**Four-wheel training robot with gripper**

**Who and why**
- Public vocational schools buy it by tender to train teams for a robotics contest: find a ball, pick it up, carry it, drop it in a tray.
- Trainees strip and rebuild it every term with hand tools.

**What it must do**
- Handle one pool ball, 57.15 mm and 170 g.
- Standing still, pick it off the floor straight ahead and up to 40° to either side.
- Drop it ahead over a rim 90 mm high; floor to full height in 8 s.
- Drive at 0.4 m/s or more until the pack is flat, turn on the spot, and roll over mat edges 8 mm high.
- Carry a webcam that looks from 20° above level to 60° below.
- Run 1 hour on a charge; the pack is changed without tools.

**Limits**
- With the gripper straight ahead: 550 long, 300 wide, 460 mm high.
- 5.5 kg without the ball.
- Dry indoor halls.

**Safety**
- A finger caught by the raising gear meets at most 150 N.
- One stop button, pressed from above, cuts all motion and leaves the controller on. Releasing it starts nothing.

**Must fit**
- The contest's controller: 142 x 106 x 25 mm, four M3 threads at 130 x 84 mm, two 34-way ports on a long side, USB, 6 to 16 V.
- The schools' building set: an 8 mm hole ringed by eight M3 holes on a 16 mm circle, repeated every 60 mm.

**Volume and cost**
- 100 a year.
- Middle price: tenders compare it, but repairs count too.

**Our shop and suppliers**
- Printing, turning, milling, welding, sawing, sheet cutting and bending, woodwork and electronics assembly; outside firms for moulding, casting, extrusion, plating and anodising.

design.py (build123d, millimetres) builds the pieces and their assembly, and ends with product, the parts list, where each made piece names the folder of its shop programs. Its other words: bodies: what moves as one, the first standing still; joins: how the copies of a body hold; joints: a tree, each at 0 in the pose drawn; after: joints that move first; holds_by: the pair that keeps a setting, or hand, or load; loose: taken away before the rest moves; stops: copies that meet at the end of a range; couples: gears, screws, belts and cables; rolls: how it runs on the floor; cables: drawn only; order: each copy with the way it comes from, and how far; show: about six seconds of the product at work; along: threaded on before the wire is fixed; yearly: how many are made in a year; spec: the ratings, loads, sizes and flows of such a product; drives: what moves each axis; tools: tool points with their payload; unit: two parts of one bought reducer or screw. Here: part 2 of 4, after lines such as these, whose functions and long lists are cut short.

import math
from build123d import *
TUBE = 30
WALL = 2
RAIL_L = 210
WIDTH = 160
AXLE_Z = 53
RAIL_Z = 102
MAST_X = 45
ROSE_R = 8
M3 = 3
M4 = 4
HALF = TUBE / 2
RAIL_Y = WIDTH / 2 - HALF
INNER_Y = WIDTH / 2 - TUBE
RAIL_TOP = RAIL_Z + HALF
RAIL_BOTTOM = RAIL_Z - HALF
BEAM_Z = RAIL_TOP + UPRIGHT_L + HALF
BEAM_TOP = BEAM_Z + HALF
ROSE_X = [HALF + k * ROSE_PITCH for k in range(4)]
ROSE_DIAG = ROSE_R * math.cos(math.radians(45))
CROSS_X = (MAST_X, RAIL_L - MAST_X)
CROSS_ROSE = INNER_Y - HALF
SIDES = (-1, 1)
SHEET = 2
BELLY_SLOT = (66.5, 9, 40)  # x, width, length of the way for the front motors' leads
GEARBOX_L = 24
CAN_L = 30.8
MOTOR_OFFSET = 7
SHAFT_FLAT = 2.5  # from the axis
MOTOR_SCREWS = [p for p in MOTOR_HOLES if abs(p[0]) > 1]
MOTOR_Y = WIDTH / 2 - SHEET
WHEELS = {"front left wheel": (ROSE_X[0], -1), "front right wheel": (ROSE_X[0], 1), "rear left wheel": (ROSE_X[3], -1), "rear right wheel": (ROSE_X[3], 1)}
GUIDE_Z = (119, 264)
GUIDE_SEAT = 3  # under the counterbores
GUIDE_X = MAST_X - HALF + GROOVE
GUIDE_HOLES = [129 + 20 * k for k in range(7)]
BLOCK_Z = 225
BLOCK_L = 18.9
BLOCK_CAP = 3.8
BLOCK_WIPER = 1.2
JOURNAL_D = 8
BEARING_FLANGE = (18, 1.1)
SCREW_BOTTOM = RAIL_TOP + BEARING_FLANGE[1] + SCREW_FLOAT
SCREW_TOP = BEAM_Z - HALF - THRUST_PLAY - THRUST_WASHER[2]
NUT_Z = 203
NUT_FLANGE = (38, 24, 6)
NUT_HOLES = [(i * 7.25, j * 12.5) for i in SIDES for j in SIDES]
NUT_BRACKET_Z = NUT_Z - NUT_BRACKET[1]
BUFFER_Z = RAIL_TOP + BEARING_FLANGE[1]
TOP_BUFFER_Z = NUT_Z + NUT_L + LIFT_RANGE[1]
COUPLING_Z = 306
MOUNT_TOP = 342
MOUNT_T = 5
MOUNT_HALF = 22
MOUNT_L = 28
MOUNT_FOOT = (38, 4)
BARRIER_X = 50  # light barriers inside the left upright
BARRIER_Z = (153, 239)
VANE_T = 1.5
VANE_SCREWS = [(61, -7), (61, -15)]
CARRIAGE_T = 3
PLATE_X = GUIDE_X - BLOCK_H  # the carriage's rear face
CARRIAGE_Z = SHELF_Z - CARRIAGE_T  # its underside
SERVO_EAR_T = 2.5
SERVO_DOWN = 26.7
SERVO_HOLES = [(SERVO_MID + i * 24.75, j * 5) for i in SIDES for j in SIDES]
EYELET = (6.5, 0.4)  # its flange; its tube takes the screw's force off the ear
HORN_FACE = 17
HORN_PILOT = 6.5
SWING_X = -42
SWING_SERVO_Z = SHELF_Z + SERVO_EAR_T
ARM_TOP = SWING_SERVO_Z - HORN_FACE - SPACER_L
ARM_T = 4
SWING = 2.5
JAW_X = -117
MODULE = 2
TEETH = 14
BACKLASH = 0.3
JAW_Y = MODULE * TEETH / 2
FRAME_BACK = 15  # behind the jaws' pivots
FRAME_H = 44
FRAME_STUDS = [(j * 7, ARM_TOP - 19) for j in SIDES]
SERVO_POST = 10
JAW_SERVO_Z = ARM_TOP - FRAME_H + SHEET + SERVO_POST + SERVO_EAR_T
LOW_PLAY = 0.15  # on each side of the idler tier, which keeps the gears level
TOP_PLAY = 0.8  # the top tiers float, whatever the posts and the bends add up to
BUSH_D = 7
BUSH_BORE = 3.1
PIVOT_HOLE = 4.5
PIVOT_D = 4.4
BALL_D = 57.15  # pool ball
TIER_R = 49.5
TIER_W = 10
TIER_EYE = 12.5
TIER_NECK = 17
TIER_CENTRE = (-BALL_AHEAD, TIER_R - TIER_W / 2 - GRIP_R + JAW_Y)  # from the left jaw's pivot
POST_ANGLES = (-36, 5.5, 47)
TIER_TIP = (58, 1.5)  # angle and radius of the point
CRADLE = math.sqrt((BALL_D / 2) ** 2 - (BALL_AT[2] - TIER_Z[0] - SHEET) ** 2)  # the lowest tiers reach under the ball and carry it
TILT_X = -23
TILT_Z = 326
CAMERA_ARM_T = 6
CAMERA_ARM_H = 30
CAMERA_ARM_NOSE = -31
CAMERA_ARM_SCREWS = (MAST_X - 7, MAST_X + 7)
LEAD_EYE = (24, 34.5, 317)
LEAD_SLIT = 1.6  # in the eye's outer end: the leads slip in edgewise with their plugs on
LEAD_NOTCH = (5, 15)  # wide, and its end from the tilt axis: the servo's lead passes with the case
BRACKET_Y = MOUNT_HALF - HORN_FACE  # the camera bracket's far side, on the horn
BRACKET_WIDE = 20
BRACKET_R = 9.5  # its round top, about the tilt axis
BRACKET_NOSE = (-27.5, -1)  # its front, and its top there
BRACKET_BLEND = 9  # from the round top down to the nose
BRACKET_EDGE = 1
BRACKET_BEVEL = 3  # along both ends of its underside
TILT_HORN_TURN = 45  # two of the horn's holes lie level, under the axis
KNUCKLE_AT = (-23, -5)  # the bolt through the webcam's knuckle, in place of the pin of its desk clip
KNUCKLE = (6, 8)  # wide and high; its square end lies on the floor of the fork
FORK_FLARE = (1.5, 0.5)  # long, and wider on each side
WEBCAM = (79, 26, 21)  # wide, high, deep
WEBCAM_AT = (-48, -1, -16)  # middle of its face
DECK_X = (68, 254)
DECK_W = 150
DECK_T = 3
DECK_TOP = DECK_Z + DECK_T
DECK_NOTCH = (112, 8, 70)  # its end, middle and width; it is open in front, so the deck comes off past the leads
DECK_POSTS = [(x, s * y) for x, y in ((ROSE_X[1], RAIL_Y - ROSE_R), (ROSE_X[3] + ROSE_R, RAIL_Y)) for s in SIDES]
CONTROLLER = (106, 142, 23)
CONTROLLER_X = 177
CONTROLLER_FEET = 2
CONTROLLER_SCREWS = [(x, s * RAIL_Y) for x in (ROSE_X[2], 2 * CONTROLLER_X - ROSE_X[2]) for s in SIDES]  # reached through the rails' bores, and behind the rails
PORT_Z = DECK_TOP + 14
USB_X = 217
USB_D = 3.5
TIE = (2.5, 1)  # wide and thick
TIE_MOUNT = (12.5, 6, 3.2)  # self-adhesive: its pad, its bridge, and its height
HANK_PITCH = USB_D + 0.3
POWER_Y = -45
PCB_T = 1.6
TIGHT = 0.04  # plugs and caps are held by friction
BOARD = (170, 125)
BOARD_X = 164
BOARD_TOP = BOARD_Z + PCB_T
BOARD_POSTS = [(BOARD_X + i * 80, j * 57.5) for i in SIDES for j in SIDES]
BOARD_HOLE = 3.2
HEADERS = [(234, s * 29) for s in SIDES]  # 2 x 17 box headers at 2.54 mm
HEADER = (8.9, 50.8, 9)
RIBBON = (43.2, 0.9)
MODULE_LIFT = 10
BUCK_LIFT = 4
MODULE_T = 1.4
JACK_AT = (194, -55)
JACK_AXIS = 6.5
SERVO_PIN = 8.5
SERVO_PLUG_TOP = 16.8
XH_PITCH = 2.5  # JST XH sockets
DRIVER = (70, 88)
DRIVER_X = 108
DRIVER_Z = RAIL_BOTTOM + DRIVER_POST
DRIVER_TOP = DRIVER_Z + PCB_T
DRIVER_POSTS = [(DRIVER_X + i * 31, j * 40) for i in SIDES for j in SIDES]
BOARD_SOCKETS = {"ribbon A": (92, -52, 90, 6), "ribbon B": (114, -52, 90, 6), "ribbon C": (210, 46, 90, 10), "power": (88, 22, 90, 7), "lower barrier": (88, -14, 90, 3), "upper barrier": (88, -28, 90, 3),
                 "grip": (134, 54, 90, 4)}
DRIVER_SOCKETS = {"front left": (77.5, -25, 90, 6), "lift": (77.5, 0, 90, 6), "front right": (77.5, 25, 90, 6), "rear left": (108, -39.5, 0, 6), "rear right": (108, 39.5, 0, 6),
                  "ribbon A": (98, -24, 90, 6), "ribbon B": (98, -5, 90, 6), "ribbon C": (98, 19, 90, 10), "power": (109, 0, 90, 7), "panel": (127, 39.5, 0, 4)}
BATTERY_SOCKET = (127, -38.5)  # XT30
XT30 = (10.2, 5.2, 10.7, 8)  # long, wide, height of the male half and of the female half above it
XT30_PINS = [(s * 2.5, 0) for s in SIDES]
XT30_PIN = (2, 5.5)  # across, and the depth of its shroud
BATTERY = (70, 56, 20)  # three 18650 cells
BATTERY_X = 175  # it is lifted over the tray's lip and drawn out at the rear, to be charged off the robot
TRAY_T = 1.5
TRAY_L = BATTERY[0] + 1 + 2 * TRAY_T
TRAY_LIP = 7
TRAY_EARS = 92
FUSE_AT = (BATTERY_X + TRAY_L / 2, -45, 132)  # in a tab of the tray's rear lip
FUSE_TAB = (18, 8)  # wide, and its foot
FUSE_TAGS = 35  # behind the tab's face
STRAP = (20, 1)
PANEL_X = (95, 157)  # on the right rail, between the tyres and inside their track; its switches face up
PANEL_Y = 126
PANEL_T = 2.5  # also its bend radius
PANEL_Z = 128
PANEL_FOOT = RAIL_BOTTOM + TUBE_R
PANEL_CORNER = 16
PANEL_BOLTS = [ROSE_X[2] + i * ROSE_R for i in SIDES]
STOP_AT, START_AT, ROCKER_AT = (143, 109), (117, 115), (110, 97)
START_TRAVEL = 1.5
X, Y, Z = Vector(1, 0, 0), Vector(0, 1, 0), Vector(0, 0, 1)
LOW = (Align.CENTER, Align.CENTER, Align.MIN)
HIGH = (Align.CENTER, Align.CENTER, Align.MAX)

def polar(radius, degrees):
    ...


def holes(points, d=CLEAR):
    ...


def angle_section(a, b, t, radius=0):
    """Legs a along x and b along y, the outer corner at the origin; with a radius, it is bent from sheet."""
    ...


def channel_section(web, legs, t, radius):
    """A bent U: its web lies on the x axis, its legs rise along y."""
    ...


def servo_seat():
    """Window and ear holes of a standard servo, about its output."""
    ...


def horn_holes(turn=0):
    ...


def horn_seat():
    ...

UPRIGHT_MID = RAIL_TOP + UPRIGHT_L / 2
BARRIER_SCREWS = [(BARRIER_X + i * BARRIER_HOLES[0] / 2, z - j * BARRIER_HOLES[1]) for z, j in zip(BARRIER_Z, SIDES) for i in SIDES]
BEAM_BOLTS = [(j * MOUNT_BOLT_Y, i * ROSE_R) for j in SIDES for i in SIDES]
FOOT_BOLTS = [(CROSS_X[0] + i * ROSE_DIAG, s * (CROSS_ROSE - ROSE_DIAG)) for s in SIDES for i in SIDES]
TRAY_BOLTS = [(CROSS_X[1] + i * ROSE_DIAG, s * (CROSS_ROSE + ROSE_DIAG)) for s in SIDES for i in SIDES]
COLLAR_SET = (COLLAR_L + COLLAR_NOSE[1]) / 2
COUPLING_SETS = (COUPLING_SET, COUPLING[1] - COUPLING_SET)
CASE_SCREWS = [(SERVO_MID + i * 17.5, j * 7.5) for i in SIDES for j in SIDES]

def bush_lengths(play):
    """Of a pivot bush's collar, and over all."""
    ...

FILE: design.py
def pivot_bush(play):
    """The nut clamps it to the frame, and the tier turns on it."""
    collar, length = bush_lengths(play)
    with BuildPart() as bush:
        Cylinder(BUSH_D / 2, collar, align=LOW)
        Cylinder(PIVOT_D / 2, length, align=LOW)
        chamfer(bush.edges().group_by(Axis.Z)[-1], 0.2)
        Cylinder(BUSH_BORE / 2, length, align=LOW, mode=Mode.SUBTRACT)
    return bush.part


def make_pivot_bush():
    return pivot_bush(LOW_PLAY)


def make_top_pivot_bush():
    return pivot_bush(TOP_PLAY)


def tier_point(angle, out=0):
    """A point on the middle line of the left jaw, or so far outside it, from its pivot."""
    x, y = polar(TIER_R + out, -90 - angle)
    return TIER_CENTRE[0] + x, TIER_CENTRE[1] + y


POSTS = [tier_point(a) for a in POST_ANGLES]


def tier_outline(eye=0, cradle=False):
    """The curved, pointed strip of a jaw; with an eye it runs on to the pivot, with a cradle it is filled in under the ball."""
    last, (tip, point) = POST_ANGLES[-1], TIER_TIP
    with BuildSketch() as sketch:
        start = POST_ANGLES[0] - (10 if eye else 0)
        SlotArc(CenterArc(TIER_CENTRE, TIER_R, -90 - start, start - last, mode=Mode.PRIVATE), TIER_W)
        with BuildLine():
            outer, inner = (tier_point(last, i * TIER_W / 2) for i in SIDES[::-1])
            ThreePointArc(outer, tier_point((last + tip) / 2, TIER_W / 2 - 1), tier_point(tip, point))
            ThreePointArc(tier_point(tip, point), tier_point(tip + 1.2), tier_point(tip, -point))
            Polyline(tier_point(tip, -point), inner, outer)
        make_face()
        if eye:
            Circle(eye)
            Polygon((0, 1.5), (-TIER_NECK, 1.5), (-TIER_NECK - 3, -eye + 0.5), (-TIER_NECK, -eye), (0, -eye), align=None)
        if cradle:
            with BuildSketch(mode=Mode.PRIVATE) as fill:
                with Locations(TIER_CENTRE):
                    Circle(TIER_R - 2)
                with Locations((TIER_CENTRE[0], JAW_Y - CRADLE)):
                    Rectangle(2 * TIER_R, TIER_R, align=(Align.CENTER, Align.MAX), mode=Mode.INTERSECT)
            add(fill.sketch)
        add(holes(POSTS), mode=Mode.SUBTRACT)
    return sketch.sketch


def gear_teeth(angles):
    """Involute teeth of 20 degrees, at those angles."""
    pitch, pressure = JAW_Y, math.radians(20)
    base, root, tip = pitch * math.cos(pressure), pitch - 1.25 * MODULE, pitch + 0.9 * MODULE

    def flank(r, s):
        roll = math.acos(base / r)
        half = (math.pi * MODULE - BACKLASH) / (4 * pitch) + math.tan(pressure) - pressure - math.tan(roll) + roll
        return polar(r, s * math.degrees(half))

    with BuildSketch() as tooth:
        with BuildLine():
            foot = math.degrees(math.atan2(*flank(base, 1)[::-1]))
            for s in SIDES:
                Line(polar(root - 1, s * foot), flank(base, s))
                ThreePointArc(flank(base, s), flank((base + pitch) / 2, s), flank(pitch, s))
                ThreePointArc(flank(pitch, s), flank((pitch + tip) / 2, s), flank(tip, s))
            Line(flank(tip, -1), flank(tip, 1))
            Line(polar(root - 1, -foot), polar(root - 1, foot))
        make_face()
    with BuildSketch() as teeth:
        add([Rot(0, 0, a) * tooth.sketch for a in angles])
    return teeth.sketch


def make_jaw_top_tier():
    with BuildPart() as tier:
        with BuildSketch():
            add(tier_outline(TIER_EYE))
            Circle(PIVOT_HOLE / 2, mode=Mode.SUBTRACT)
        extrude(amount=SHEET)
    return tier.part


def make_jaw_middle_tier():
    with BuildPart() as tier:
        extrude(tier_outline(), SHEET)
    return tier.part


def make_jaw_drive_tier():
    with BuildPart() as tier:
        with BuildSketch():
            add(tier_outline(JAW_Y - 1.25 * MODULE, cradle=True))
            add(gear_teeth([90 - k * 360 / TEETH for k in range(-1, 5)]))
            add(horn_seat(), mode=Mode.SUBTRACT)
        extrude(amount=SHEET)
    return tier.part


def make_jaw_idler_tier():
    with BuildPart() as tier:
        with BuildSketch():
            add(tier_outline(JAW_Y - 1.25 * MODULE, cradle=True))
            add(gear_teeth([90 - (k - 0.5) * 360 / TEETH for k in range(-1, 5)]))
            Circle(PIVOT_HOLE / 2, mode=Mode.SUBTRACT)
        extrude(amount=SHEET)
    return tier.part


def make_ball():
    with BuildPart() as ball:
        Sphere(BALL_D / 2)
    return ball.part


# ======== Camera

def make_camera_arm():
    """The origin is on the tilt axis, in the servo's seat; x points forward, and the plate lies below z = 0."""
    nose, tail = TILT_X - CAMERA_ARM_NOSE, TILT_X - MAST_X - MOUNT_L / 2
    with BuildPart() as arm:
        with BuildSketch():
            with Locations((nose, 0)):
                Circle(CAMERA_ARM_H / 2)
                Rectangle(nose - tail, CAMERA_ARM_H, align=(Align.MAX, Align.CENTER))
            add(servo_seat(), mode=Mode.SUBTRACT)
            SlotOverall(2 * LEAD_NOTCH[1], LEAD_NOTCH[0], mode=Mode.SUBTRACT)
            add(holes([(TILT_X - x, 0) for x in CAMERA_ARM_SCREWS]), mode=Mode.SUBTRACT)
        extrude(amount=-CAMERA_ARM_T)
        with BuildSketch(Plane.YZ.offset(TILT_X - LEAD_EYE[0])):  # eye for the three servo leads
            with Locations((TILT_Z - LEAD_EYE[2], MOUNT_HALF - LEAD_EYE[1])):
                Rectangle(10, 2 * (LEAD_EYE[1] - MOUNT_HALF - CAMERA_ARM_T) + 2)
                SlotOverall(10.5, 5, rotation=90, mode=Mode.SUBTRACT)
                Rectangle(LEAD_SLIT, LEAD_EYE[1] - MOUNT_HALF, align=(Align.CENTER, Align.MAX), mode=Mode.SUBTRACT)
        extrude(amount=3, both=True)
    return arm.part


def make_camera_bracket():
    """A round-topped block on the horn, with a fork for the webcam's knuckle in its nose. The tilt axis is y; the lens looks along -x."""
    nose, top = BRACKET_NOSE
    with BuildPart() as bracket:
        with BuildSketch(Plane.XZ.offset(-BRACKET_Y)) as side:
            Circle(BRACKET_R)
            Polygon((nose, -BRACKET_R), (BRACKET_R, -BRACKET_R), (BRACKET_R, 0), (0, 0), (0, top), (nose, top), align=None)
            fillet(side.vertices().sort_by_distance((-BRACKET_R, top))[0], BRACKET_BLEND)
            fillet(side.vertices().sort_by_distance((nose, top))[0], KNUCKLE[1] / 2)
            chamfer(side.vertices().group_by(Axis.Y)[0], BRACKET_BEVEL)
        extrude(amount=BRACKET_WIDE)
        fillet([e for e in bracket.faces().sort_by(Axis.Y)[0].edges() if e.center().Z > BRACKET_BEVEL - BRACKET_R], BRACKET_EDGE)
        for sketch in (holes([(0, 0)], HORN_PILOT), holes(horn_holes(TILT_HORN_TURN)[2:] + [KNUCKLE_AT])):
            extrude(Plane.XZ.offset(-BRACKET_Y) * sketch, BRACKET_WIDE, mode=Mode.SUBTRACT)
        with BuildSketch(Plane.XY.shift_origin((0, WEBCAM_AT[1], 0))):  # the fork: a push fit, with a flared mouth
            half = [(nose, KNUCKLE[0] / 2 + FORK_FLARE[1]), (nose + FORK_FLARE[0], KNUCKLE[0] / 2), (KNUCKLE_AT[0] + KNUCKLE[1] / 2, KNUCKLE[0] / 2)]
            Polygon(*[(x, -y) for x, y in half], *half[::-1], align=None)
        extrude(amount=BRACKET_R, both=True, mode=Mode.SUBTRACT)
    return bracket.part


def webcam_face(inset):
    with BuildSketch() as sketch:
        RectangleRounded(WEBCAM[0] - 2 * inset, WEBCAM[1] - 2 * inset, 9 - inset)
    return sketch.sketch


WEBCAM_FRONT = Plane(WEBCAM_AT, x_dir=Y, z_dir=X)
WEBCAM_LEAD = (WEBCAM_AT[0] + WEBCAM[2], -21, WEBCAM_AT[2])


def make_webcam():
    wide, high, deep = WEBCAM
    with BuildPart() as webcam:
        for depth, w, h, r in ((0, wide, high, 9), (7, wide, high, 9.5), (14, wide - 4, high - 1.5, 10), (19, wide - 12, high - 5, 10), (deep, wide - 20, high - 10, 7.5)):
            with BuildSketch(WEBCAM_FRONT.offset(depth)):
                RectangleRounded(w, h, r)
        loft()
        with BuildSketch(WEBCAM_FRONT.offset(3)):  # seam between bezel and shell
            Rectangle(wide + 2, high + 2)
            add(webcam_face(0.5), mode=Mode.SUBTRACT)
        extrude(amount=0.4, mode=Mode.SUBTRACT)
        extrude(WEBCAM_FRONT * webcam_face(2), 1.5, mode=Mode.SUBTRACT)
        with BuildSketch(WEBCAM_FRONT.offset(1.5)):  # lens barrel
            Circle(8)
            Circle(4.5, mode=Mode.SUBTRACT)
        extrude(amount=3, mode=Mode.SUBTRACT)
        with BuildSketch(Plane.XZ.offset(-WEBCAM_AT[1])):  # the knuckle of its desk clip, which is taken off
            (x, z), half, back = KNUCKLE_AT, KNUCKLE[1] / 2, WEBCAM_AT[0] + deep - 4
            Polygon((back, z - 3 * half), (x + half, z - half), (x + half, z + half), (x - half, z + half), (back, z - half / 2), align=None)
            add(holes([KNUCKLE_AT], BOARD_HOLE), mode=Mode.SUBTRACT)
        extrude(amount=KNUCKLE[0] / 2, both=True)
    return webcam.part


def make_webcam_window():
    with BuildPart() as window:
        extrude(WEBCAM_FRONT.offset(0.3) * webcam_face(2), 1.2)
        with BuildSketch(WEBCAM_FRONT):  # slots over the two microphones
            with GridLocations(WEBCAM[0] - 26, 0, 2, 1), GridLocations(3, 0, 4, 1):
                SlotOverall(12, 1.2, rotation=90)
        extrude(amount=2, mode=Mode.SUBTRACT)
    return window.part


# ======== Deck and electronics

def make_deck():
    with BuildPart() as deck:
        with BuildSketch():
            with Locations((sum(DECK_X) / 2, 0)):
                RectangleRounded(DECK_X[1] - DECK_X[0], DECK_W, 1.5)
            add(holes(DECK_POSTS + BOARD_POSTS + CONTROLLER_SCREWS), mode=Mode.SUBTRACT)
            with Locations((DECK_X[0], DECK_NOTCH[1])):
                RectangleRounded(2 * (DECK_NOTCH[0] - DECK_X[0]), DECK_NOTCH[2], 6, mode=Mode.SUBTRACT)
        extrude(amount=DECK_T)
    return deck.part


def bare_board(size, centre, posts, large_holes):
    with BuildPart() as board:
        with BuildSketch():
            RectangleRounded(*size, 2)
            add(holes([(x - centre, y) for x, y in posts], BOARD_HOLE), mode=Mode.SUBTRACT)
            add(Pos(-centre, 0) * large_holes, mode=Mode.SUBTRACT)
        extrude(amount=PCB_T)
    return board.part


def make_interface_board():
    with BuildSketch() as slots:  # for the barrel socket's three blades
        for x, y, turn in ((0, 6.45, 0), (0, 0.45, 0), (4.7, 3.45, 90)):
            with Locations((JACK_AT[0] + x, JACK_AT[1] + y)):
                SlotOverall(3, 1, rotation=turn)
    return bare_board(BOARD, BOARD_X, BOARD_POSTS, slots.sketch)


def make_driver_board():
    return bare_board(DRIVER, DRIVER_X, DRIVER_POSTS, holes([(BATTERY_SOCKET[0] + x, BATTERY_SOCKET[1]) for x, _ in XT30_PINS], 1.8))


def make_controller():
    long, wide, high = CONTROLLER
    port = PORT_Z - DECK_TOP
    feet = [(x - CONTROLLER_X, y) for x, y in CONTROLLER_SCREWS]
    with BuildPart() as case:
        with BuildSketch(Plane.XY.offset(CONTROLLER_FEET)):
            RectangleRounded(long, wide, 7)
        extrude(amount=high)
        chamfer(case.edges().group_by(Axis.Z)[-1], 3)
        fillet(case.edges().group_by(Axis.Z)[0], 1)
        with BuildSketch(Plane.XY.offset(CONTROLLER_FEET + 4)):  # seam of its two shells
            Rectangle(long + 1, wide + 1)
            RectangleRounded(long - 0.8, wide - 0.8, 6.6, mode=Mode.SUBTRACT)
        extrude(amount=0.5, mode=Mode.SUBTRACT)
        extrude(holes(feet, 8), CONTROLLER_FEET + 1)
        extrude(holes(feet, M3), 7, mode=Mode.SUBTRACT)
        with Locations(*[(long / 2, y, port) for _, y in HEADERS]):  # two 34-way ports
            Box(2 * 6.5, HEADER[1] - 2.4, HEADER[0] - 2.4, mode=Mode.SUBTRACT)
        with Locations((USB_X - CONTROLLER_X, -wide / 2, port)):  # USB-A socket
            Box(12, 2 * 9, 4.5, mode=Mode.SUBTRACT)
        extrude(Plane.YZ.offset(-long / 2) * holes([(POWER_Y, port)], 5.5), 9, mode=Mode.SUBTRACT)  # 5.5 mm barrel socket
    return case.part


def make_ribbon_header():
    with BuildPart() as header:
        Box(*HEADER, align=LOW)
        with Locations((0, 0, HEADER[2])):
            Box(HEADER[0] - 2.4, HEADER[1] - 2.4, 6.5, align=HIGH, mode=Mode.SUBTRACT)
    return header.part


PLUG_RIBBON = 5.5  # the ribbon leaves its plug this far from the socket's mouth
RIBBON_FOLD = 3  # from the contacts it is folded back under the plug's strain relief


def make_ribbon_plug():
    """The socket's mouth is z = 0."""
    with BuildPart() as plug:
        with Locations((0, 0, -6.5)):
            Box(HEADER[0] - 2.4 + TIGHT, HEADER[1] - 2.4, 6.5 + PLUG_RIBBON + 2.5, align=LOW)
        chamfer(plug.edges().group_by(Axis.Z)[-1], 0.6)
        with Locations((0, 0, PLUG_RIBBON), (0, 0, PLUG_RIBBON - RIBBON_FOLD)):
            Box(HEADER[0], RIBBON[0], RIBBON[1], mode=Mode.SUBTRACT)
    return plug.part


def make_ribbon():
    """From the board's header, in a loop behind it, to the controller's port; the origin is the header's mouth."""
    t, x0, z0 = RIBBON[1], HEADERS[0][0], BOARD_TOP + HEADER[2]
    end = (CONTROLLER_X + CONTROLLER[0] / 2 + PLUG_RIBBON - x0, PORT_Z - z0)
    with BuildPart() as ribbon:
        with BuildSketch(Plane.XZ):
            with BuildLine() as path:
                Line((3, PLUG_RIBBON - RIBBON_FOLD), (-3.6, PLUG_RIBBON - RIBBON_FOLD))
                TangentArc((-3.6, PLUG_RIBBON - RIBBON_FOLD), (-3.6, PLUG_RIBBON), tangent=(-1, 0))
                a = Line((-3.6, PLUG_RIBBON), (4.5, PLUG_RIBBON))
                b = TangentArc(a @ 1, (13, PLUG_RIBBON + 0.3), tangent=a % 1)
                c = TangentArc(b @ 1, (28, -10), tangent=b % 1)
                d = TangentArc(c @ 1, (12, -25), tangent=c % 1)
                TangentArc((end[0], end[1] + 4.5), d @ 1, tangent=(0, 1))
                Line((end[0], end[1] + 4.5), (end[0], end[1] - 3.6))
                TangentArc((end[0], end[1] - 3.6), (end[0] - RIBBON_FOLD, end[1] - 3.6), tangent=(0, -1))
                Line((end[0] - RIBBON_FOLD, end[1] - 3.6), (end[0] - RIBBON_FOLD, end[1] + 3))
            add(Face(path.wire().offset_2d(t / 2)))
        extrude(amount=RIBBON[0] / 2, both=True)
    return ribbon.part


def module_board(long, wide, sockets, chips, lift=MODULE_LIFT):
    """A plug-in module on its pin sockets (x, y, length, width), with its flat parts (x, y, length, width, height)."""
    with BuildPart() as module:
        with Locations((0, 0, lift)):
            Box(long, wide, MODULE_T, align=LOW)
        for x, y, a, b in sockets:
            with Locations((x, y, 0)):
                Box(a, b, lift, align=LOW)
        for x, y, a, b, h in chips:
            with Locations((x, y, lift + MODULE_T)):
                Box(a, b, h, align=LOW)
    return module.part


def make_step_down_module():
    return module_board(21, 43, [(i * 8.9, j * 19.7, 2.5, 2.5) for i in SIDES for j in SIDES], [(4, 2, 12, 12, 7), (-5, -7, 9, 10, 4.5)], BUCK_LIFT)


def make_module_capacitor():
    with BuildPart() as can:
        Cylinder(4, 10, align=LOW)
        fillet(can.edges().group_by(Axis.Z)[-1], 0.6)
    return can.part


def make_module_trimmer():
    with BuildPart() as trimmer:
        Box(4.8, 9.5, 10, align=LOW)
        with Locations((0, 3, 10)):
            Cylinder(1.1, 1.5, align=LOW)
    return trimmer.part


def make_processor_module():
    return module_board(33, 18, [(0, j * 7.62, 30.5, 2.5) for j in SIDES], [(-3, 0, 7, 7, 1.2), (-12, 0, 4, 6, 2), (8, 0, 3, 8, 1.5)])


def make_gyro_module():
    return module_board(16, 21, [(6.35, 0, 2.5, 20.3)], [(-1, 0, 4, 4, 1), (-1, 7, 3, 3, 1.5)])


def make_socket(ways):
    with BuildPart() as socket:
        Box(XH_PITCH * (ways + 1), 5.75, 7, align=LOW)
        with Locations((0, 0, 7)):
            Box(XH_PITCH * (ways + 1) - 1.6, 4.2, 5, align=HIGH, mode=Mode.SUBTRACT)
            with Locations(*[(s * XH_PITCH * (ways - 1) / 2, -2.5, 0) for s in SIDES]):  # keyways
                Box(1.2, 2, 4, align=HIGH, mode=Mode.SUBTRACT)
    return socket.part


PLUG_H = 10
CRIMP = 3
FLAT_LEAD = (1.27, 1)  # pitch and thickness


def make_plug(ways):
    with BuildPart() as plug:
        with Locations((0, 0, 2)):
            Box(XH_PITCH * (ways + 1) - 1.6, 4.2 + TIGHT, PLUG_H - 2, align=LOW)
            with Locations(*[(s * XH_PITCH * (ways - 1) / 2, -2.3, 1.5) for s in SIDES]):  # keys
                Box(1, 1, 5, align=LOW)
        with Locations((0, 0, PLUG_H)):
            Box(XH_PITCH * (ways + 1) - 0.2, 5.2, 1, align=HIGH)
            Box(ways * FLAT_LEAD[0], FLAT_LEAD[1], CRIMP, align=HIGH, mode=Mode.SUBTRACT)  # the contacts
    return plug.part


def make_xt30_male():
    """Two pins in a shroud: the half on the load's side."""
    (long, wide, high, _), (pin, deep) = XT30, XT30_PIN
    with BuildPart() as male:
        with BuildSketch():
            RectangleRounded(long, wide, 1)
        extrude(amount=high)
        with Locations((0, 0, high)):
            Box(long - 1.6, wide - 1.6, deep, align=HIGH, mode=Mode.SUBTRACT)
        extrude(holes(XT30_PINS, pin), high - 1)
    return male.part


def make_xt30_female():
    """Two sunk sockets: the half on the pack's side, which is live when it is pulled."""
    (long, wide, high, grip), (pin, deep) = XT30, XT30_PIN
    with BuildPart() as female:
        with BuildSketch(Plane.XY.offset(high)):
            RectangleRounded(long, wide, 1)
        extrude(amount=grip)
        with Locations((0, 0, high)):
            Box(long - 1.6, wide - 1.6 + TIGHT, deep, align=HIGH)
        extrude(holes(XT30_PINS, pin), high, mode=Mode.SUBTRACT)
    return female.part


def rounded(corners, cut):
    """Points and ways along a run whose corners are rounded off, each with the number of its straight."""
    c = [Vector(p) for p in corners]
    last = len(c) - 1
    run = [(0, c[0], (c[1] - c[0]).normalized())]
    for k in range(1, last):
        a, b = c[k] - c[k - 1], c[k + 1] - c[k]
        back = min(cut, a.length - 2 if k == 1 else a.length / 2, b.length - 2 if k == last - 1 else b.length / 2)
        for straight, way, step in ((k - 1, a.normalized(), -back), (k, b.normalized(), back)):
            if (c[k] + way * step - run[-1][1]).length > 1.5:
                run.append((straight, c[k] + way * step, way))
    return run + [(last - 1, c[last], (c[last] - c[last - 1]).normalized())]


def into(sockets, name, top, rise, shift=0):
    """The two last corners of a lead that comes down into a plug."""
    x, y = sockets[name][:2]
    return [(x + shift, y, top + PLUG_H + rise), (x + shift, y, top + PLUG_H)]


def to_driver(name, rise=14, shift=0):
    return into(DRIVER_SOCKETS, name, DRIVER_TOP, rise, shift)


def to_board(name, rise=14):
    return into(BOARD_SOCKETS, name, BOARD_TOP, rise)


# from the interface board to the driver board: rise over the plug, the corners between, and the way across on each straight
FLAT_RUNS = {"ribbon A": (15, [(92, -73, 220), (94, -73, 177), (98, -19, 177), (98, -19, 142)], [Y, X + Y, X, X, X, X + Y, Y]),
             "ribbon B": (22, [(110, -75, 226), (104, -76, 183), (104, -5, 183), (101, -5, 145)], [Y, X + Y, X, X, X, X + Y, Y]),
             "ribbon C": (34, [(223, 43, 278), (243, 33, 284), (254, 13, 252), (256, 0, 226), (256, 0, 182), (210, 0, 182), (98, 19, 182)], 10 * [Y])}


def make_flat_lead(name):
    """A ribbon between two plugs, as it lies in the robot."""
    rise, corners, across = FLAT_RUNS[name]
    run = rounded(to_board(name, rise)[::-1] + corners + to_driver(name, 12), 18)
    planes = []
    for (i, p, a), (j, q, b) in zip(run, run[1:]):
        bend = Spline(p, q, tangents=(a, b))
        steps = math.ceil(bend.length / 3)
        for t in (n / steps for n in range(steps)):
            way, side = bend % t, across[i] * (1 - t) + across[j] * t
            planes.append(Plane(bend @ t, x_dir=side - way * side.dot(way), z_dir=way))
    planes.append(Plane(run[-1][1], x_dir=Y, z_dir=-Z))
    section = Rectangle(BOARD_SOCKETS[name][3] * FLAT_LEAD[0], FLAT_LEAD[1])
    with BuildPart() as ribbon:
        loft([plane * section for plane in planes])
        extrude(planes[0] * section, -CRIMP)
        extrude(planes[-1] * section, CRIMP)
    return ribbon.part


def make_servo_header():
    with BuildPart() as header:
        Box(2.5, 7.6, 2.5, align=LOW)
        with GridLocations(0, 2.54, 1, 3):
            Box(0.64, 0.64, SERVO_PIN, align=LOW)
    return header.part


def make_servo_plug():
    with BuildPart() as plug:
        with Locations((0, 0, 2.5)):
            Box(2.8, 7.8, SERVO_PLUG_TOP - 2.5, align=LOW)
        with GridLocations(0, 2.54, 1, 3):
            Box(0.64 - TIGHT, 0.64, SERVO_PIN + 1, align=LOW, mode=Mode.SUBTRACT)
    return plug.part


def make_push_switch():
    with BuildPart() as switch:
        Box(8.5, 8.5, 8.5, align=LOW)
        with Locations((0, 0, 8.5)):
            Box(3, 3, 3, align=HIGH, mode=Mode.SUBTRACT)
    return switch.part


def make_push_switch_stem():
    with BuildPart() as stem:
        Box(3 + TIGHT, 3, 8, align=LOW)
        chamfer(stem.edges().group_by(Axis.Z)[-1], 0.4)
    return stem.part


def make_barrel_socket():
    """For a 5.5 x 2.1 plug, which enters along +y."""
    with BuildPart() as socket:
        with BuildSketch(Plane.XZ):
            Rectangle(9, JACK_AXIS, align=(Align.CENTER, Align.MIN))
            with Locations((0, JACK_AXIS)):
                Circle(4.5)
        extrude(amount=7.25, both=True)
        with Locations((0, -5.5, 0)):
            Box(9, 3.5, 11, align=LOW)
        extrude(Plane.XZ.offset(7.25) * holes([(0, JACK_AXIS)], 5.5), -9, mode=Mode.SUBTRACT)
    return socket.part


BARREL_GRIP = 26


def make_barrel_plug():
    with BuildPart() as plug:
        with BuildSketch(Plane.XZ):
            Polygon((0, -9), (2.75 + TIGHT / 2, -9), (2.75 + TIGHT / 2, 0), (4.8, 0), (4.8, 15), (3.4, 18), (2.4, BARREL_GRIP), (0, BARREL_GRIP), align=None)
        revolve(axis=Axis.Z)
    return plug.part


USB_GRIP = 28


def make_usb_plug():
    with BuildPart() as plug:
        Box(12, 4.5 + TIGHT, 9, align=HIGH)  # USB-A shell
        for z, w, h in ((0, 16, 8), (14, 16, 8), (21, 10, 7)):
            with BuildSketch(Plane.XY.offset(z)):
                RectangleRounded(w, h, 3)
        loft(ruled=True)
        Cylinder(2.3, USB_GRIP, align=LOW)
        with Locations(*[(0, 0, USB_GRIP - 2.5 * k) for k in range(3)]):  # ribs of the strain relief
            Cylinder(3, 1.5, align=HIGH)
    return plug.part


def make_ferrite():
    with BuildPart() as ferrite:
        Cylinder(5.5, 19)
        fillet(ferrite.edges().filter_by(GeomType.CIRCLE), 2.5)
        Cylinder(USB_D / 2, 19, mode=Mode.SUBTRACT)
    return ferrite.part


def make_cable_tag():
    """A flag folded round the webcam's lead, which runs along x."""
    with BuildPart() as tag:
        with BuildSketch(Plane.YZ):
            Circle(USB_D / 2 + 0.3)
            Rectangle(27, 0.4, align=(Align.MAX, Align.CENTER))
            Circle(USB_D / 2, mode=Mode.SUBTRACT)
        extrude(amount=14, both=True)
    return tag.part


def make_cable_tie():
    """Drawn shut round the three servo leads, which run along x; it stops at the camera arm's eye."""
    with BuildPart() as tie:
        with BuildSketch(Plane.YZ):
            SlotOverall(10.2, 4.8)
            with Locations((0, 1.8)):
                Rectangle(4.5, 4, align=(Align.CENTER, Align.MIN))
            SlotOverall(8.2, 2.8, mode=Mode.SUBTRACT)
        extrude(amount=TIE[0])
    return tie.part


def make_lead_sleeve():
    """Shrunk onto the six wires of a front motor's lead."""
    with BuildPart() as sleeve:
        Cylinder(2.2, 20)
        Cylinder(1.8, 20, mode=Mode.SUBTRACT)
    return sleeve.part


def make_tie_mount():
    pad, bridge, high = TIE_MOUNT
    with BuildPart() as mount:
        with BuildSketch():
            RectangleRounded(pad, pad, 1)
        extrude(amount=1)
        Box(bridge, bridge, high, align=LOW)
        with Locations((0, 0, high - TIE[1])):  # way for the tie
            Box(TIE[0] + 0.5, bridge, TIE[1] + 0.2, align=HIGH, mode=Mode.SUBTRACT)
    return mount.part


def make_hank_tie():
    """Drawn shut through its mount's bridge and round the three strands, which run along x; the origin is the middle strand's."""
    (wide, thick), across = TIE, 2 * HANK_PITCH + USB_D
    with BuildPart() as tie:
        with BuildSketch(Plane.YZ):
            with Locations((0, -thick / 2)):
                RectangleRounded(across + 2 * thick, USB_D + 3 * thick, USB_D / 2 + thick)
                RectangleRounded(across, USB_D + thick, USB_D / 2, mode=Mode.SUBTRACT)
        extrude(amount=wide / 2, both=True)
        with Locations((0, HANK_PITCH / 2, USB_D / 2)):  # its head
            Box(wide + 2, 4.5, 3.5, align=LOW)
    return tie.part


def make_battery():
    with BuildPart() as pack:
        Box(*BATTERY, align=LOW)
        fillet(pack.edges().filter_by(Axis.X), 8)
        chamfer(pack.faces().filter_by(Axis.X).edges(), 1.5)
    return pack.part


def make_battery_tray():
    """Its rear lip runs on to the left, into a tab for the fuse holder."""
    (wide, foot), y, z = FUSE_TAB, FUSE_AT[1], FUSE_AT[2] - RAIL_TOP
    with BuildPart() as tray:
        extrude(Plane.XZ * channel_section(TRAY_L, TRAY_LIP, TRAY_T, TRAY_T), BATTERY[1] / 2, both=True)
        extrude(Plane((TRAY_L / 2, 0, 0), x_dir=-X, z_dir=Y) * angle_section(foot, TRAY_LIP, TRAY_T, TRAY_T), y - wide / 2)
        with BuildSketch(Plane.YZ.offset(TRAY_L / 2)):
            with Locations((y, z)):
                Circle(wide / 2)
                Rectangle(wide, z - TRAY_LIP, align=(Align.CENTER, Align.MAX))
                Circle(12.2 / 2, mode=Mode.SUBTRACT)
        extrude(amount=-TRAY_T)
        with BuildSketch():
            with Locations((CROSS_X[1] - BATTERY_X, 0)):
                RectangleRounded(TUBE - 4, TRAY_EARS, 3)
            add(holes([(x - BATTERY_X, y) for x, y in TRAY_BOLTS]), mode=Mode.SUBTRACT)
        extrude(amount=TRAY_T)
    return tray.part


def make_battery_strap():
    wide, high = BATTERY[1], BATTERY[2] + TRAY_T
    with BuildPart() as strap:
        for grow, mode in ((STRAP[1], Mode.ADD), (0, Mode.SUBTRACT)):
            with BuildSketch(Plane.YZ) as loop:
                with Locations((0, high / 2)):
                    Rectangle(wide + 2 * grow, high + 2 * grow)
                fillet(loop.vertices().group_by(Axis.Y)[-1], 8 + grow)
            extrude(amount=STRAP[0] / 2, both=True, mode=mode)
    return strap.part

def make_switch_panel():
    """A shelf on the right rail's outer face; the origin lies in that face, level with its top."""
    reach = PANEL_Y - WIDTH / 2
    with BuildPart() as panel:
        extrude(Plane((PANEL_X[1], 0, 0), x_dir=Y, z_dir=-X) * angle_section(reach, PANEL_Z - PANEL_FOOT, PANEL_T, PANEL_T), PANEL_X[1] - PANEL_X[0])
        fillet(panel.edges().filter_by(Axis.Y).group_by(Axis.Z)[0], 4)
        fillet(panel.edges().filter_by(Axis.Z).group_by(Axis.Y)[-1], PANEL_CORNER)
        extrude(Plane.XZ * holes([(x, RAIL_Z - PANEL_Z) for x in PANEL_BOLTS]), -PANEL_T, mode=Mode.SUBTRACT)
        with BuildSketch(Plane.XY.shift_origin((0, -WIDTH / 2, 0))):
            add(holes([STOP_AT], 16.2))
            add(holes([START_AT], 12.2))
            with Locations(ROCKER_AT):
                Rectangle(19.2, 13)
        extrude(amount=-PANEL_T, mode=Mode.SUBTRACT)
    return panel.part


# ======== Panel units: the panel's face is z = 0

def make_stop_button():
    with BuildPart() as body:
        Cylinder(10, 5, align=LOW)
        fillet(body.edges().group_by(Axis.Z)[-1], 1.2)
        Cylinder(8, 10, align=HIGH)
        with Locations((0, 0, -10)):
            Box(11, 11, 18, align=HIGH)
        with Locations(*[(0, s * 4, -28) for s in SIDES]):
            Box(2.8, 0.5, 6, align=HIGH)
        with Locations((0, 0, 5)):
            Hole(6.7, 5)
    return body.part


def make_stop_button_head():
    with BuildPart() as head:
        with Locations((0, 0, 13)):
            Cylinder(15, 14, align=LOW)
        fillet(head.edges().group_by(Axis.Z)[-1], 7)
        fillet(head.edges().group_by(Axis.Z)[0], 1.5)
        with Locations((0, 0, 4)):
            Cylinder(6.6, 10, align=LOW)
    return head.part


def make_panel_nut(d, flats, high):
    with BuildPart() as nut:
        with BuildSketch():
            RegularPolygon(flats / 2, 6, major_radius=False)
            Circle(d / 2, mode=Mode.SUBTRACT)
        extrude(amount=high)
    return nut.part


def make_main_switch():
    with BuildPart() as housing:
        Box(21, 15, 2, align=LOW)
        fillet(housing.edges().filter_by(Axis.Z), 1)
        Box(19.1, 12.8, 12.5, align=HIGH)
        with BuildSketch(Plane.XZ):  # snap wedges
            Polygon((9.5, -PANEL_T), (10.15, -PANEL_T - 0.2), (9.5, -8), align=None)
            mirror(about=Plane.YZ)
        extrude(amount=2.9, both=True)
        with Locations((0, 0, -4.6)):
            Box(16.9, 11.3, 8, align=LOW, mode=Mode.SUBTRACT)
        with Locations((0, 0, 1)):
            Cylinder(0.65, 12.2, rotation=(90, 0, 0), mode=Mode.SUBTRACT)
        with Locations((0, 0, -12.5), (7, 0, -12.5)):
            Box(0.8, 4.8, 7.5, align=HIGH)
    return housing.part


def make_main_switch_rocker():
    with BuildPart() as rocker:
        with BuildSketch(Plane.XZ):
            Circle(8.3)
            Polygon((-8.3, -2), (8.3, -2), (8.3, 2.8), (0, 1.3), (-8.3, 2.8), align=None, mode=Mode.INTERSECT)
        extrude(amount=5.5, both=True)
        Cylinder(0.6, 12.1, rotation=(90, 0, 0))
    return rocker.part


def make_fuse_holder():
    with BuildPart() as holder:
        Cylinder(7.5, 3, align=LOW)
        Cylinder(6, 10, align=LOW)
        Cylinder(6, 10, align=HIGH)
        Cylinder(5.5, FUSE_TAGS - 5, align=HIGH)
        with Locations(*[(s * 3, 0, -FUSE_TAGS) for s in SIDES]):
            Box(0.8, 4.8, 5, align=LOW)
    return holder.part


def make_start_button():
    with BuildPart() as body:
        Cylinder(7, 1.5, align=LOW)
        chamfer(body.edges().group_by(Axis.Z)[-1], 0.8)
        Cylinder(6, 12, align=HIGH)
        Cylinder(5, 18, align=HIGH)
        with Locations(*[(s * 2.5, 0, -18) for s in SIDES]):
            Box(0.5, 2.2, 5, align=HIGH)
        with Locations((0, 0, 1.5)):
            Hole(4.6, 2.5 + START_TRAVEL)
    return body.part


def make_start_button_head():
    with BuildPart() as head:
        with Locations((0, 0, -1)):
            Cylinder(4.5, 2.8, align=LOW)
        fillet(head.edges().group_by(Axis.Z)[-1], 0.25)
    return head.part


# ======== Fasteners

def make_cap_screw(length, d=M3):
    """ISO 4762."""
    head, key = {M3: (5.5, 2.5), M4: (7, 3)}[d]
    with BuildPart() as screw:
        Cylinder(head / 2, d, align=LOW)
        Cylinder(d / 2, length, align=HIGH)
        chamfer([screw.edges().filter_by(GeomType.CIRCLE).sort_by(Axis.Z)[k] for k in (0, -1)], 0.3)
        with BuildSketch(Plane.XY.offset(d)):
            RegularPolygon(key / 2, 6, major_radius=False)
        extrude(amount=-0.55 * d, mode=Mode.SUBTRACT)
    return screw.part


def make_button_screw(length):
    """ISO 7380, M3."""
    with BuildPart() as screw:
        with BuildSketch(Plane.XZ):
            with BuildLine():
                Polyline((1.3, 1.65), (0, 1.65), (0, -length), (1.2, -length), (1.5, 0.3 - length), (1.5, 0), (2.85, 0), (2.85, 0.25))
                RadiusArc((2.85, 0.25), (1.3, 1.65), -3.2)
            make_face()
        revolve(axis=Axis.Z)
        with BuildSketch(Plane.XY.offset(1.65)):
            RegularPolygon(1, 6, major_radius=False)
        extrude(amount=-1.1, mode=Mode.SUBTRACT)
    return screw.part


def make_set_screw(d, length):
    """ISO 4026."""
    with BuildPart() as screw:
        Cylinder(d / 2, length, align=HIGH)
        chamfer(screw.edges().group_by(Axis.Z)[0], 0.12 * d)
        with BuildSketch():
            RegularPolygon(d / 4, 6, major_radius=False)
        extrude(amount=-1.5, mode=Mode.SUBTRACT)
    return screw.part


def make_lock_nut():
    """ISO 10511, M3."""
    with BuildPart() as nut:
        with BuildSketch():
            RegularPolygon(2.75, 6, major_radius=False)
        extrude(amount=2.4)
        with Locations((0, 0, 2.4)):
            Cone(2.6, 2.2, 1.6, align=LOW)
        Cylinder(M3 / 2, 4, align=LOW, mode=Mode.SUBTRACT)
    return nut.part


def make_washer(outside=9, bore=4.3, thick=0.8):
    """ISO 7089, M4, unless other sizes are given."""
    with BuildPart() as washer:
        Cylinder(outside / 2, thick, align=LOW)
        Cylinder(bore / 2, thick, align=LOW, mode=Mode.SUBTRACT)
    return washer.part


def make_stud(length):
    with BuildPart() as stud:
        Cylinder(M3 / 2, length, align=LOW)
        chamfer(stud.edges().group_by(Axis.Z)[-1], 0.36)
    return stud.part


def make_insert():
    with BuildPart() as insert:
        Cylinder(2, 4, align=HIGH)
        Cylinder(M3 / 2, 4, align=HIGH, mode=Mode.SUBTRACT)
    return insert.part


STANDOFF_STUD = 6
STANDOFF_DEPTH = 7


def make_standoff(length, stud=0):
    with BuildPart() as standoff:
        with BuildSketch():
            RegularPolygon(2.75, 6, major_radius=False)
        extrude(amount=length)
        with Locations((0, 0, length)):
            Cylinder(M3 / 2, min(length, STANDOFF_DEPTH), align=HIGH, mode=Mode.SUBTRACT)
        if stud:
            Cylinder(M3 / 2, stud, align=HIGH)
        else:
            Cylinder(M3 / 2, min(length, STANDOFF_DEPTH), align=LOW, mode=Mode.SUBTRACT)
    return standoff.part


# ======== Where every copy sits

PLACES = {}


def at(point, z=Z, x=None):
    """A place, from its origin and the ways of the piece's z and x."""
    return Plane(point, x_dir=x or (Y if abs(z.X) > 0.5 else X), z_dir=z).location


def corner(point, a, b):
    """The place of an angle whose legs run along a and b."""
    return at(point, a.cross(b), a)


def fit(piece, places):
    """Books copies of a piece and gives their names."""
    known = PLACES.setdefault(piece, [])
    known += places
    return [f"{piece}-{len(known) - len(places) + k + 1}" for k in range(len(places))]


def place_of(copy):
    piece, number = copy.rsplit("-", 1)
    return PLACES[piece][int(number) - 1]


def spot(place, *point):
    """Where a point of a placed piece lies."""
    return [round(v, 3) for v in (place * Pos(*point)).position]


def on(place, points, z):
    """Places on a face of a piece, pointing along its z."""
    return [place * Pos(x, y, z) for x, y in points]


def under(place, points, z):
    return [place * at((x, y, z), -Z) for x, y in points]


def screws(length, places):
    return fit(f"Screw M3x{length}", places)


def locked(length, places):
    """Screws that lock by a nylon patch (DIN 267-28), for what turns or shakes; they can be used again, and harm no plastic."""
    return fit(f"Screw M3x{length} with nylon patch", places)


def bolts(length, places, grip):
    """Screws through a stack of that thickness, and their lock nuts."""
    return screws(length, places), fit("Lock nut", [p * at((0, 0, -grip), -Z) for p in places])


def sleeves(places):
    """Sleeves that go into a rail at those places on its faces."""
    return along_axis(fit("Tube sleeve", places), travel=35)


def slide_in(copies, way, middle):
    """Pieces that are pushed into a tube from its nearer end, the deepest first."""
    depths = {}
    for copy in copies:
        depths.setdefault(round(place_of(copy).position.dot(way) - middle, 1), []).append(copy)
    return [put(depths[d], way * math.copysign(1, d), 110)[0] for d in sorted(depths, key=abs)]


def put(copies, way=Z, travel=40):
    return [{"put": copies, "from": [round(v, 4) for v in way], "travel": travel}]


def along_axis(*lots, travel=20, sign=1):
    """Each copy comes along its own z; those that come the same way share a step."""
    steps = []
    for copies in lots:
        ways = {}
        for copy in copies:
            ways.setdefault(tuple(round(sign * v, 4) + 0 for v in place_of(copy).z_axis.direction), []).append(copy)
        steps += [put(same, way, travel)[0] for way, same in ways.items()]
    return steps


def bolt_up(pair, nut_travel=9):
    return along_axis(pair[0], travel=45) + along_axis(pair[1], travel=nut_travel)


def aside(name, first, steps, way, travel=60):
    """A group that is built on the bench and then fitted."""
    return [{"group": name, "steps": [{"put": first}] + steps}] + put(["@" + name], way, travel)


WORLD = Location()
DIAGONALS = [(i * ROSE_DIAG, j * ROSE_DIAG) for i in SIDES for j in SIDES]
BODIES, JOINS, ORDER = {"frame": []}, [], []

# ---- Chassis
ORDER += [{"put": fit("Belly plate", [Pos(0, 0, RAIL_BOTTOM - SHEET)])}]
ORDER += [{"put": fit("Edge grommet", [Pos(BELLY_SLOT[0], 0, RAIL_BOTTOM - SHEET)]), "in_place": "threaded"}]  # it is pushed onto the edge all round
crosses = fit("Cross member", [at((x, 0, RAIL_Z), Z, Y) for x in CROSS_X])
for cross, x, end in zip(crosses, CROSS_X, SIDES):
    brackets = fit("Corner bracket", [corner((x + end * HALF, s * INNER_Y, RAIL_Z), end * X, -s * Y) for s in SIDES])
    heads = [at((x + end * (HALF + SHEET), s * CROSS_ROSE, RAIL_Z + j * ROSE_R), end * X) for s in SIDES for j in SIDES]
    ORDER += aside("cross member " + ("front" if end < 0 else "rear"), [cross], put(brackets, end * X) + along_axis(screws(8, heads)), Z)
# For service the belly plate comes off downward, with the driver board on it.
ORDER += along_axis(screws(8, under(WORLD, FOOT_BOLTS + TRAY_BOLTS, RAIL_BOTTOM - SHEET)))
ORDER += put(fit("Driver post", on(WORLD, DRIVER_POSTS, RAIL_BOTTOM))) + along_axis(screws(6, under(WORLD, DRIVER_POSTS, RAIL_BOTTOM - SHEET)))


def connectors(board, sockets, top):
    """Sockets soldered to a board, each with its lead's plug."""
    fixed, plugs = [], []
    for x, y, turn, ways in sockets.values():
        place = Pos(x, y, top) * Rot(0, 0, turn)
        fixed += fit(f"Socket {ways} way", [place])
        plugs += fit(f"Plug {ways} way", [place])
    JOINS.extend([[a, board[0], "solder"] for a in fixed] + [[a, b, "press"] for a, b in zip(plugs, fixed)])  # plugs hold by their contacts and catches
    return fixed, plugs


driver = fit("Driver board", [Pos(DRIVER_X, 0, DRIVER_Z)])
sockets, driver_plugs = connectors(driver, DRIVER_SOCKETS, DRIVER_TOP)
sockets += fit("Battery socket", [Pos(*BATTERY_SOCKET, DRIVER_TOP)])
driver_plugs += fit("Battery plug", [Pos(*BATTERY_SOCKET, DRIVER_TOP)])
JOINS += [[sockets[-1], driver[0], "solder"], [driver_plugs[-1], sockets[-1], "press"]]
ORDER += aside("driver", driver, put(sockets), Z) + along_axis(screws(6, on(WORLD, DRIVER_POSTS, DRIVER_TOP)))

MOTOR_PLACES = {name: at((x, s * MOTOR_Y, AXLE_Z), s * Y, -s * X) for name, (x, s) in WHEELS.items()}
STOP, START, ROCKER = (Pos(x, y, PANEL_Z) for x, y in (STOP_AT, START_AT, ROCKER_AT))
panel = fit("Switch panel", [Pos(0, WIDTH / 2, PANEL_Z)])
for s, side in zip(SIDES, ("left", "right")):
    y, post_spots = s * RAIL_Y, [p for p in DECK_POSTS if p[1] * s > 0]
    rail = fit("Side rail", [at((RAIL_L / 2, y, RAIL_Z), Z, -s * X)])
    steps = put(fit("Deck post", on(WORLD, post_spots, RAIL_TOP))) + along_axis(locked(8, under(WORLD, post_spots, RAIL_TOP - WALL)), travel=45)
    steps += slide_in(fit("Nut plate", [Pos(x, y, RAIL_BOTTOM + WALL) for x in (ROSE_X[0], ROSE_X[3])]), X, RAIL_L / 2)
    steps += put(fit("Motor bracket", [p for name, p in MOTOR_PLACES.items() if side in name]), -Z)
    steps += along_axis(locked(8, [p for x in (ROSE_X[0], ROSE_X[3]) for p in under(Pos(x, y), DIAGONALS, RAIL_BOTTOM - SHEET)]))
    steps += put(fit("Brace", [at((MAST_X + ROSE_R + HALF, s * WIDTH / 2, RAIL_TOP), s * Y, X - Z)]), s * Y)
    bolt, nut = bolts(40, [at((ROSE_X[1] + ROSE_R, s * (WIDTH / 2 + SHEET), RAIL_Z), s * Y)], SHEET + TUBE)
    steps += along_axis(bolt, travel=45) + sleeves([place_of(nut[0])]) + along_axis(nut)
    if side == "right":
        heads = [at((x, INNER_Y, RAIL_Z), -Y) for x in PANEL_BOLTS]
        steps += put(panel, Y) + sleeves(heads) + bolt_up(bolts(40, heads, TUBE + PANEL_T))
    heads = [at((x + i * ROSE_R, s * WIDTH / 2, RAIL_Z), s * Y) for x in (ROSE_X[0], ROSE_X[3]) for i in SIDES]
    ORDER += aside(side + " rail", rail, steps, s * Y) + sleeves(heads) + bolt_up(bolts(40, heads, TUBE + SHEET), INNER_Y - 4)


def panel_nut(piece, place, thick):
    return fit(piece, under(place, [(0, 0)], -thick))


stop_button = fit("Stop button", [STOP]) + fit("Stop button head", [STOP])
start_button = fit("Start button", [START]) + fit("Start button head", [START])
main_switch = fit("Main switch", [ROCKER]) + fit("Main switch rocker", [ROCKER * Pos(0, 0, 1) * Rot(0, -10, 0)])
JOINS.append([main_switch[0], panel[0], "snap"])
ORDER += put(start_button + main_switch) + put(stop_button) + put(panel_nut("Stop button nut", STOP, PANEL_T) + panel_nut("Start button nut", START, PANEL_T), -Z)
BODIES["stop button"], BODIES["start button"], BODIES["rocker"] = stop_button[1:], start_button[1:], main_switch[1:]

FUSE = at(FUSE_AT, X, Z)
tray = fit("Battery tray", [Pos(BATTERY_X, 0, RAIL_TOP)])
ORDER += put(tray) + along_axis(screws(6, on(WORLD, TRAY_BOLTS, RAIL_TOP + TRAY_T)))
ORDER += put(fit("Fuse holder", [FUSE]), X) + put(panel_nut("Fuse holder nut", FUSE, TRAY_T), -X)


def bearing(z, tube):
    rings = fit("Bearing outer ring", [Pos(MAST_X, 0, z)]) + fit("Bearing inner ring", [Pos(MAST_X, 0, z)])
    JOINS.extend([[rings[0], tube, "press"], [rings[1], "Ball screw-1", "press"]])  # the inner ring is a push fit
    return rings


lower_bearing = bearing(RAIL_TOP, crosses[0])
buffer = fit("Buffer ring", [Pos(MAST_X, 0, BUFFER_Z)])
JOINS.append([buffer[0], lower_bearing[0], "glue"])
ORDER += put(lower_bearing) + put(buffer)

# ---- Mast
blocks = []
for s, side in zip(SIDES, ("left", "right")):
    y, foot_z, head_z = s * RAIL_Y, RAIL_TOP + HALF, BEAM_Z - TUBE
    upright = fit("Upright", [at((MAST_X, y, UPRIGHT_MID), -s * Y, Z)])
    block = at((GUIDE_X, y, BLOCK_Z), -X, Z)
    runner = fit("Guide block", [block])
    runner += fit("Guide end cap", [block * Pos(i * (BLOCK_L + BLOCK_CAP) / 2, 0) for i in SIDES])
    runner += fit("Guide wiper", [block * Rot(0, 0, turn) * Pos((BLOCK_L + BLOCK_WIPER) / 2 + BLOCK_CAP, 0) for turn in (0, 180)])
    blocks += runner
    JOINS += [[wiper, runner[0], "press"] for wiper in runner[3:]]  # the maker of the block screws them on
    steps = put(fit("Guide rail", [at((GUIDE_X, y, GUIDE_Z[0]), -X, Z)]) + runner, -X)
    fixing = fit("Black screw M3x8", [at((GUIDE_X - GUIDE_SEAT, y, z), -X) for z in GUIDE_HOLES])
    guide_screws = fixing[:4] + fixing[6:]  # on the right these wait until the carriage has set the guide
    steps += [put(fixing[4:6], -X)[0] | {"aside": {part: [0, 0, -60] for part in runner}}]  # the block is slid down
    steps += put(fit("Corner bracket", [corner((MAST_X, s * INNER_Y, RAIL_TOP), -s * Y, Z)]), -s * Y)
    steps += along_axis(screws(8, [at((MAST_X - ROSE_DIAG, s * (INNER_Y - SHEET), foot_z + j * ROSE_DIAG), -s * Y) for j in SIDES]))
    steps += put(fit("Link plate", [at((MAST_X, s * WIDTH / 2, BEAM_Z - HALF), s * Y, Z)]), s * Y)
    steps += along_axis(screws(8, on(at((MAST_X, s * WIDTH / 2, head_z), s * Y), DIAGONALS, SHEET)))
    if side == "left":
        steps += put(guide_screws, -X) + put(fit("Light barrier", [at((BARRIER_X, -INNER_Y, z), Y, j * X) for z, j in zip(BARRIER_Z, SIDES)]), Y)
        steps += along_axis(screws(8, [at((x, 3 - INNER_Y, z), Y) for x, z in BARRIER_SCREWS]))
    ORDER += aside(side + " upright", upright, steps, Z)
    ORDER += along_axis(screws(8, [at((MAST_X + ROSE_R, s * (WIDTH / 2 + SHEET), foot_z), s * Y)]))  # the brace draws it flush with the rail
ORDER += along_axis(screws(8, on(WORLD, FOOT_BOLTS, RAIL_TOP + SHEET)))

AXIS = Pos(MAST_X, 0)
ball_screw = fit("Ball screw", [AXIS * Pos(0, 0, SCREW_BOTTOM)])
ball_nut = fit("Ball nut", [AXIS * Pos(0, 0, NUT_Z)])
nut_bracket = fit("Nut bracket", [corner((PLATE_X, 0, NUT_BRACKET_Z), X, Z)])
nut_screws = locked(10, on(AXIS, NUT_HOLES, NUT_Z + NUT_FLANGE[2]))
vane = fit("Vane", [AXIS * Pos(0, 0, NUT_Z)])
vane_screws = locked(5, on(WORLD, VANE_SCREWS, NUT_Z + VANE_T))
thrust_washer = fit("Thrust washer", [AXIS * Pos(0, 0, SCREW_TOP)])
steps = put(nut_bracket, -Z, 140) + along_axis(nut_screws) + put(vane) + along_axis(vane_screws) + put(thrust_washer, Z, 70)
ORDER += aside("ball screw", ball_screw + ball_nut, steps, Z, 160)

beam = fit("Top beam", [at((MAST_X, 0, BEAM_Z), Z, Y)])
ends = fit("Beam end bracket", [corner((MAST_X, s * WIDTH / 2, BEAM_TOP - WALL), -s * Y, -Z) for s in SIDES])
upper_bearing = bearing(BEAM_TOP, beam[0])
MOUNT_HEADS = on(AXIS, [(x, y) for y, x in BEAM_BOLTS], BEAM_TOP + MOUNT_FOOT[1])
name_plate = fit("Name plate", [at((MAST_X - HALF, 0, BEAM_Z), -X)])
top_buffer = fit("Top buffer ring", [AXIS * Pos(0, 0, TOP_BUFFER_Z)])
JOINS += [[piece, beam[0], "glue"] for piece in name_plate + top_buffer]
steps = slide_in(ends, Y, 0) + put(name_plate, -X)
steps += along_axis(screws(6, [p for s in SIDES for p in on(Pos(MAST_X, s * RAIL_Y), DIAGONALS, BEAM_TOP)])) + put(upper_bearing) + put(top_buffer, -Z)
ORDER += aside("top beam", beam, steps, Z)
ORDER += along_axis(screws(6, [p for s in SIDES for p in on(at((MAST_X, s * WIDTH / 2, BEAM_Z), s * Y), DIAGONALS, SHEET)]))

COLLAR_Z = BEAM_TOP + BEARING_FLANGE[1]
SCREW_FLAT_X = MAST_X + 0.5 - JOURNAL_D / 2
collar = fit("Screw collar", [AXIS * Pos(0, 0, COLLAR_Z)])
collar_set = fit("Set screw M4x5 with thread lock", [at((SCREW_FLAT_X - 5, 0, COLLAR_Z + COLLAR_SET), -X)])
coupling = fit("Coupling", [AXIS * Pos(0, 0, COUPLING_Z)])
coupling_sets = fit("Set screw M4x6 with thread lock", [at((x - 6, 0, COUPLING_Z + z), -X) for x, z in zip((SCREW_FLAT_X, MAST_X - SHAFT_FLAT), COUPLING_SETS)])
ORDER += put(collar) + along_axis(collar_set) + put(coupling) + along_axis(coupling_sets[:1])


def gearmotor(kind, place, lead_turn):
    """Case, shaft and encoder, and the cap that is pushed over the encoder."""
    tail = place * Pos(0, MOTOR_OFFSET, -GEARBOX_L - CAN_L) * Rot(0, 0, lead_turn)
    unit = fit(f"{kind} motor", [place]) + fit(f"{kind} motor shaft", [place]) + fit(f"{kind} encoder", [tail])
    cap = fit("Encoder cap", [tail])
    JOINS.append([cap[0], unit[2], "press"])  # it clips over the board's edge
    return unit, cap


LIFT_MOTOR = at((MAST_X, 0, MOUNT_TOP), -Z, Y)
mount = fit("Lift motor mount", [AXIS * Pos(0, 0, BEAM_TOP)])
inserts = fit("Threaded insert", [at((x, MOUNT_HALF, TILT_Z), Y) for x in CAMERA_ARM_SCREWS])
JOINS += [[insert, mount[0], "press"] for insert in inserts]  # knurled and melted in
lift_motor, lift_cap = gearmotor("Lift", LIFT_MOTOR, -40)
steps = put(inserts, Y) + put(lift_motor) + along_axis(locked(8, on(LIFT_MOTOR, MOTOR_SCREWS, MOUNT_T)), travel=50) + put(lift_cap)
ORDER += aside("lift motor", mount, steps, Z)
ORDER += along_axis(screws(10, MOUNT_HEADS), coupling_sets[1:])
BODIES["lift screw"] = ball_screw + thrust_washer + [lower_bearing[1], upper_bearing[1], lift_motor[1]] + collar + collar_set + coupling + coupling_sets


# ---- Carriage, arm and gripper
def servo(place, turned=None):
    """The case with its screws, and the output."""
    return fit("Servo", [place]) + fit("Servo case screw", under(place, CASE_SCREWS, -SERVO_DOWN)), fit("Servo output", [turned or place])


def screwed_horn(place):
    """A horn, and the screw that holds it on the spline."""
    return fit("Servo horn", [place]), locked(6, on(place, [(0, 0)], HORN_FACE))


def eyelets(places):
    """Eyelets in a servo's ears, and the places of the screws on them."""
    return fit("Servo eyelet", places), [p * Pos(0, 0, EYELET[1]) for p in places]


SWING_SERVO = at((SWING_X, 0, SWING_SERVO_Z), -Z, -X)
SWUNG = Pos(SWING_X, 0) * Rot(0, 0, SWING) * Pos(-SWING_X, 0)
AHEAD = -SWUNG.x_axis.direction
JAW_SERVO = SWUNG * at((JAW_X, -JAW_Y, JAW_SERVO_Z), -Z, -Y)
FRAME_FLOOR = ARM_TOP - FRAME_H
carriage = fit("Carriage", [Pos(PLATE_X, 0, CARRIAGE_Z)])
swing_case, swing_out = servo(SWING_SERVO, SWUNG * SWING_SERVO)
swing_horn, swing_screw = screwed_horn(SWUNG * SWING_SERVO)
swing_eyelets, heads = eyelets(under(SWING_SERVO, SERVO_HOLES, 0))
swing_bolts = bolts(12, heads, EYELET[1] + SERVO_EAR_T + CARRIAGE_T)
ARM_ROOT = SWUNG * Pos(SWING_X, 0, ARM_TOP)
spacer, arm = fit("Horn spacer", [ARM_ROOT]), fit("Arm", [ARM_ROOT])
arm_screws = locked(14, under(ARM_ROOT, horn_holes(), -ARM_T))
frame = fit("Gripper frame", [SWUNG * Pos(JAW_X, 0, ARM_TOP)])
PIVOTS = on(SWUNG, [(JAW_X, s * JAW_Y) for s in SIDES], ARM_TOP) + under(SWUNG, [(JAW_X, JAW_Y)], FRAME_FLOOR)
BACK_STUDS = [SWUNG * at((JAW_X + FRAME_BACK, y, z), X) for y, z in FRAME_STUDS]
studs = fit("Clinch stud", [p * Pos(0, 0, -SHEET) for p in PIVOTS + BACK_STUDS])
JOINS += [[stud, frame[0], "press"] for stud in studs]
bushes = fit("Top pivot bush", PIVOTS[:2]) + fit("Pivot bush", PIVOTS[2:])
pivot_nuts = fit("Lock nut", [p * Pos(0, 0, bush_lengths(play)[1]) for p, play in zip(PIVOTS, (TOP_PLAY, TOP_PLAY, LOW_PLAY))])
back_nuts = fit("Lock nut", [p * Pos(0, 0, ARM_T) for p in BACK_STUDS])
jaw_case, jaw_out = servo(JAW_SERVO)
jaw_horn, jaw_screw = screwed_horn(JAW_SERVO)
servo_posts = fit("Servo post", on(JAW_SERVO, SERVO_HOLES, SERVO_EAR_T))
jaw_eyelets, heads = eyelets(under(JAW_SERVO, SERVO_HOLES, 0))
ear_screws = locked(6, heads)
post_screws = fit("Button screw M3x6", on(JAW_SERVO, SERVO_HOLES, SERVO_EAR_T + SERVO_POST + SHEET))
tier_screws = locked(4, on(JAW_SERVO, horn_holes(), HORN_FACE + SHEET))
upper_tiers, gripper = [], along_axis(studs, travel=14, sign=-1)
gripper += aside("jaw servo", jaw_case + jaw_out, put(servo_posts, -Z) + along_axis(jaw_eyelets, ear_screws), AHEAD)
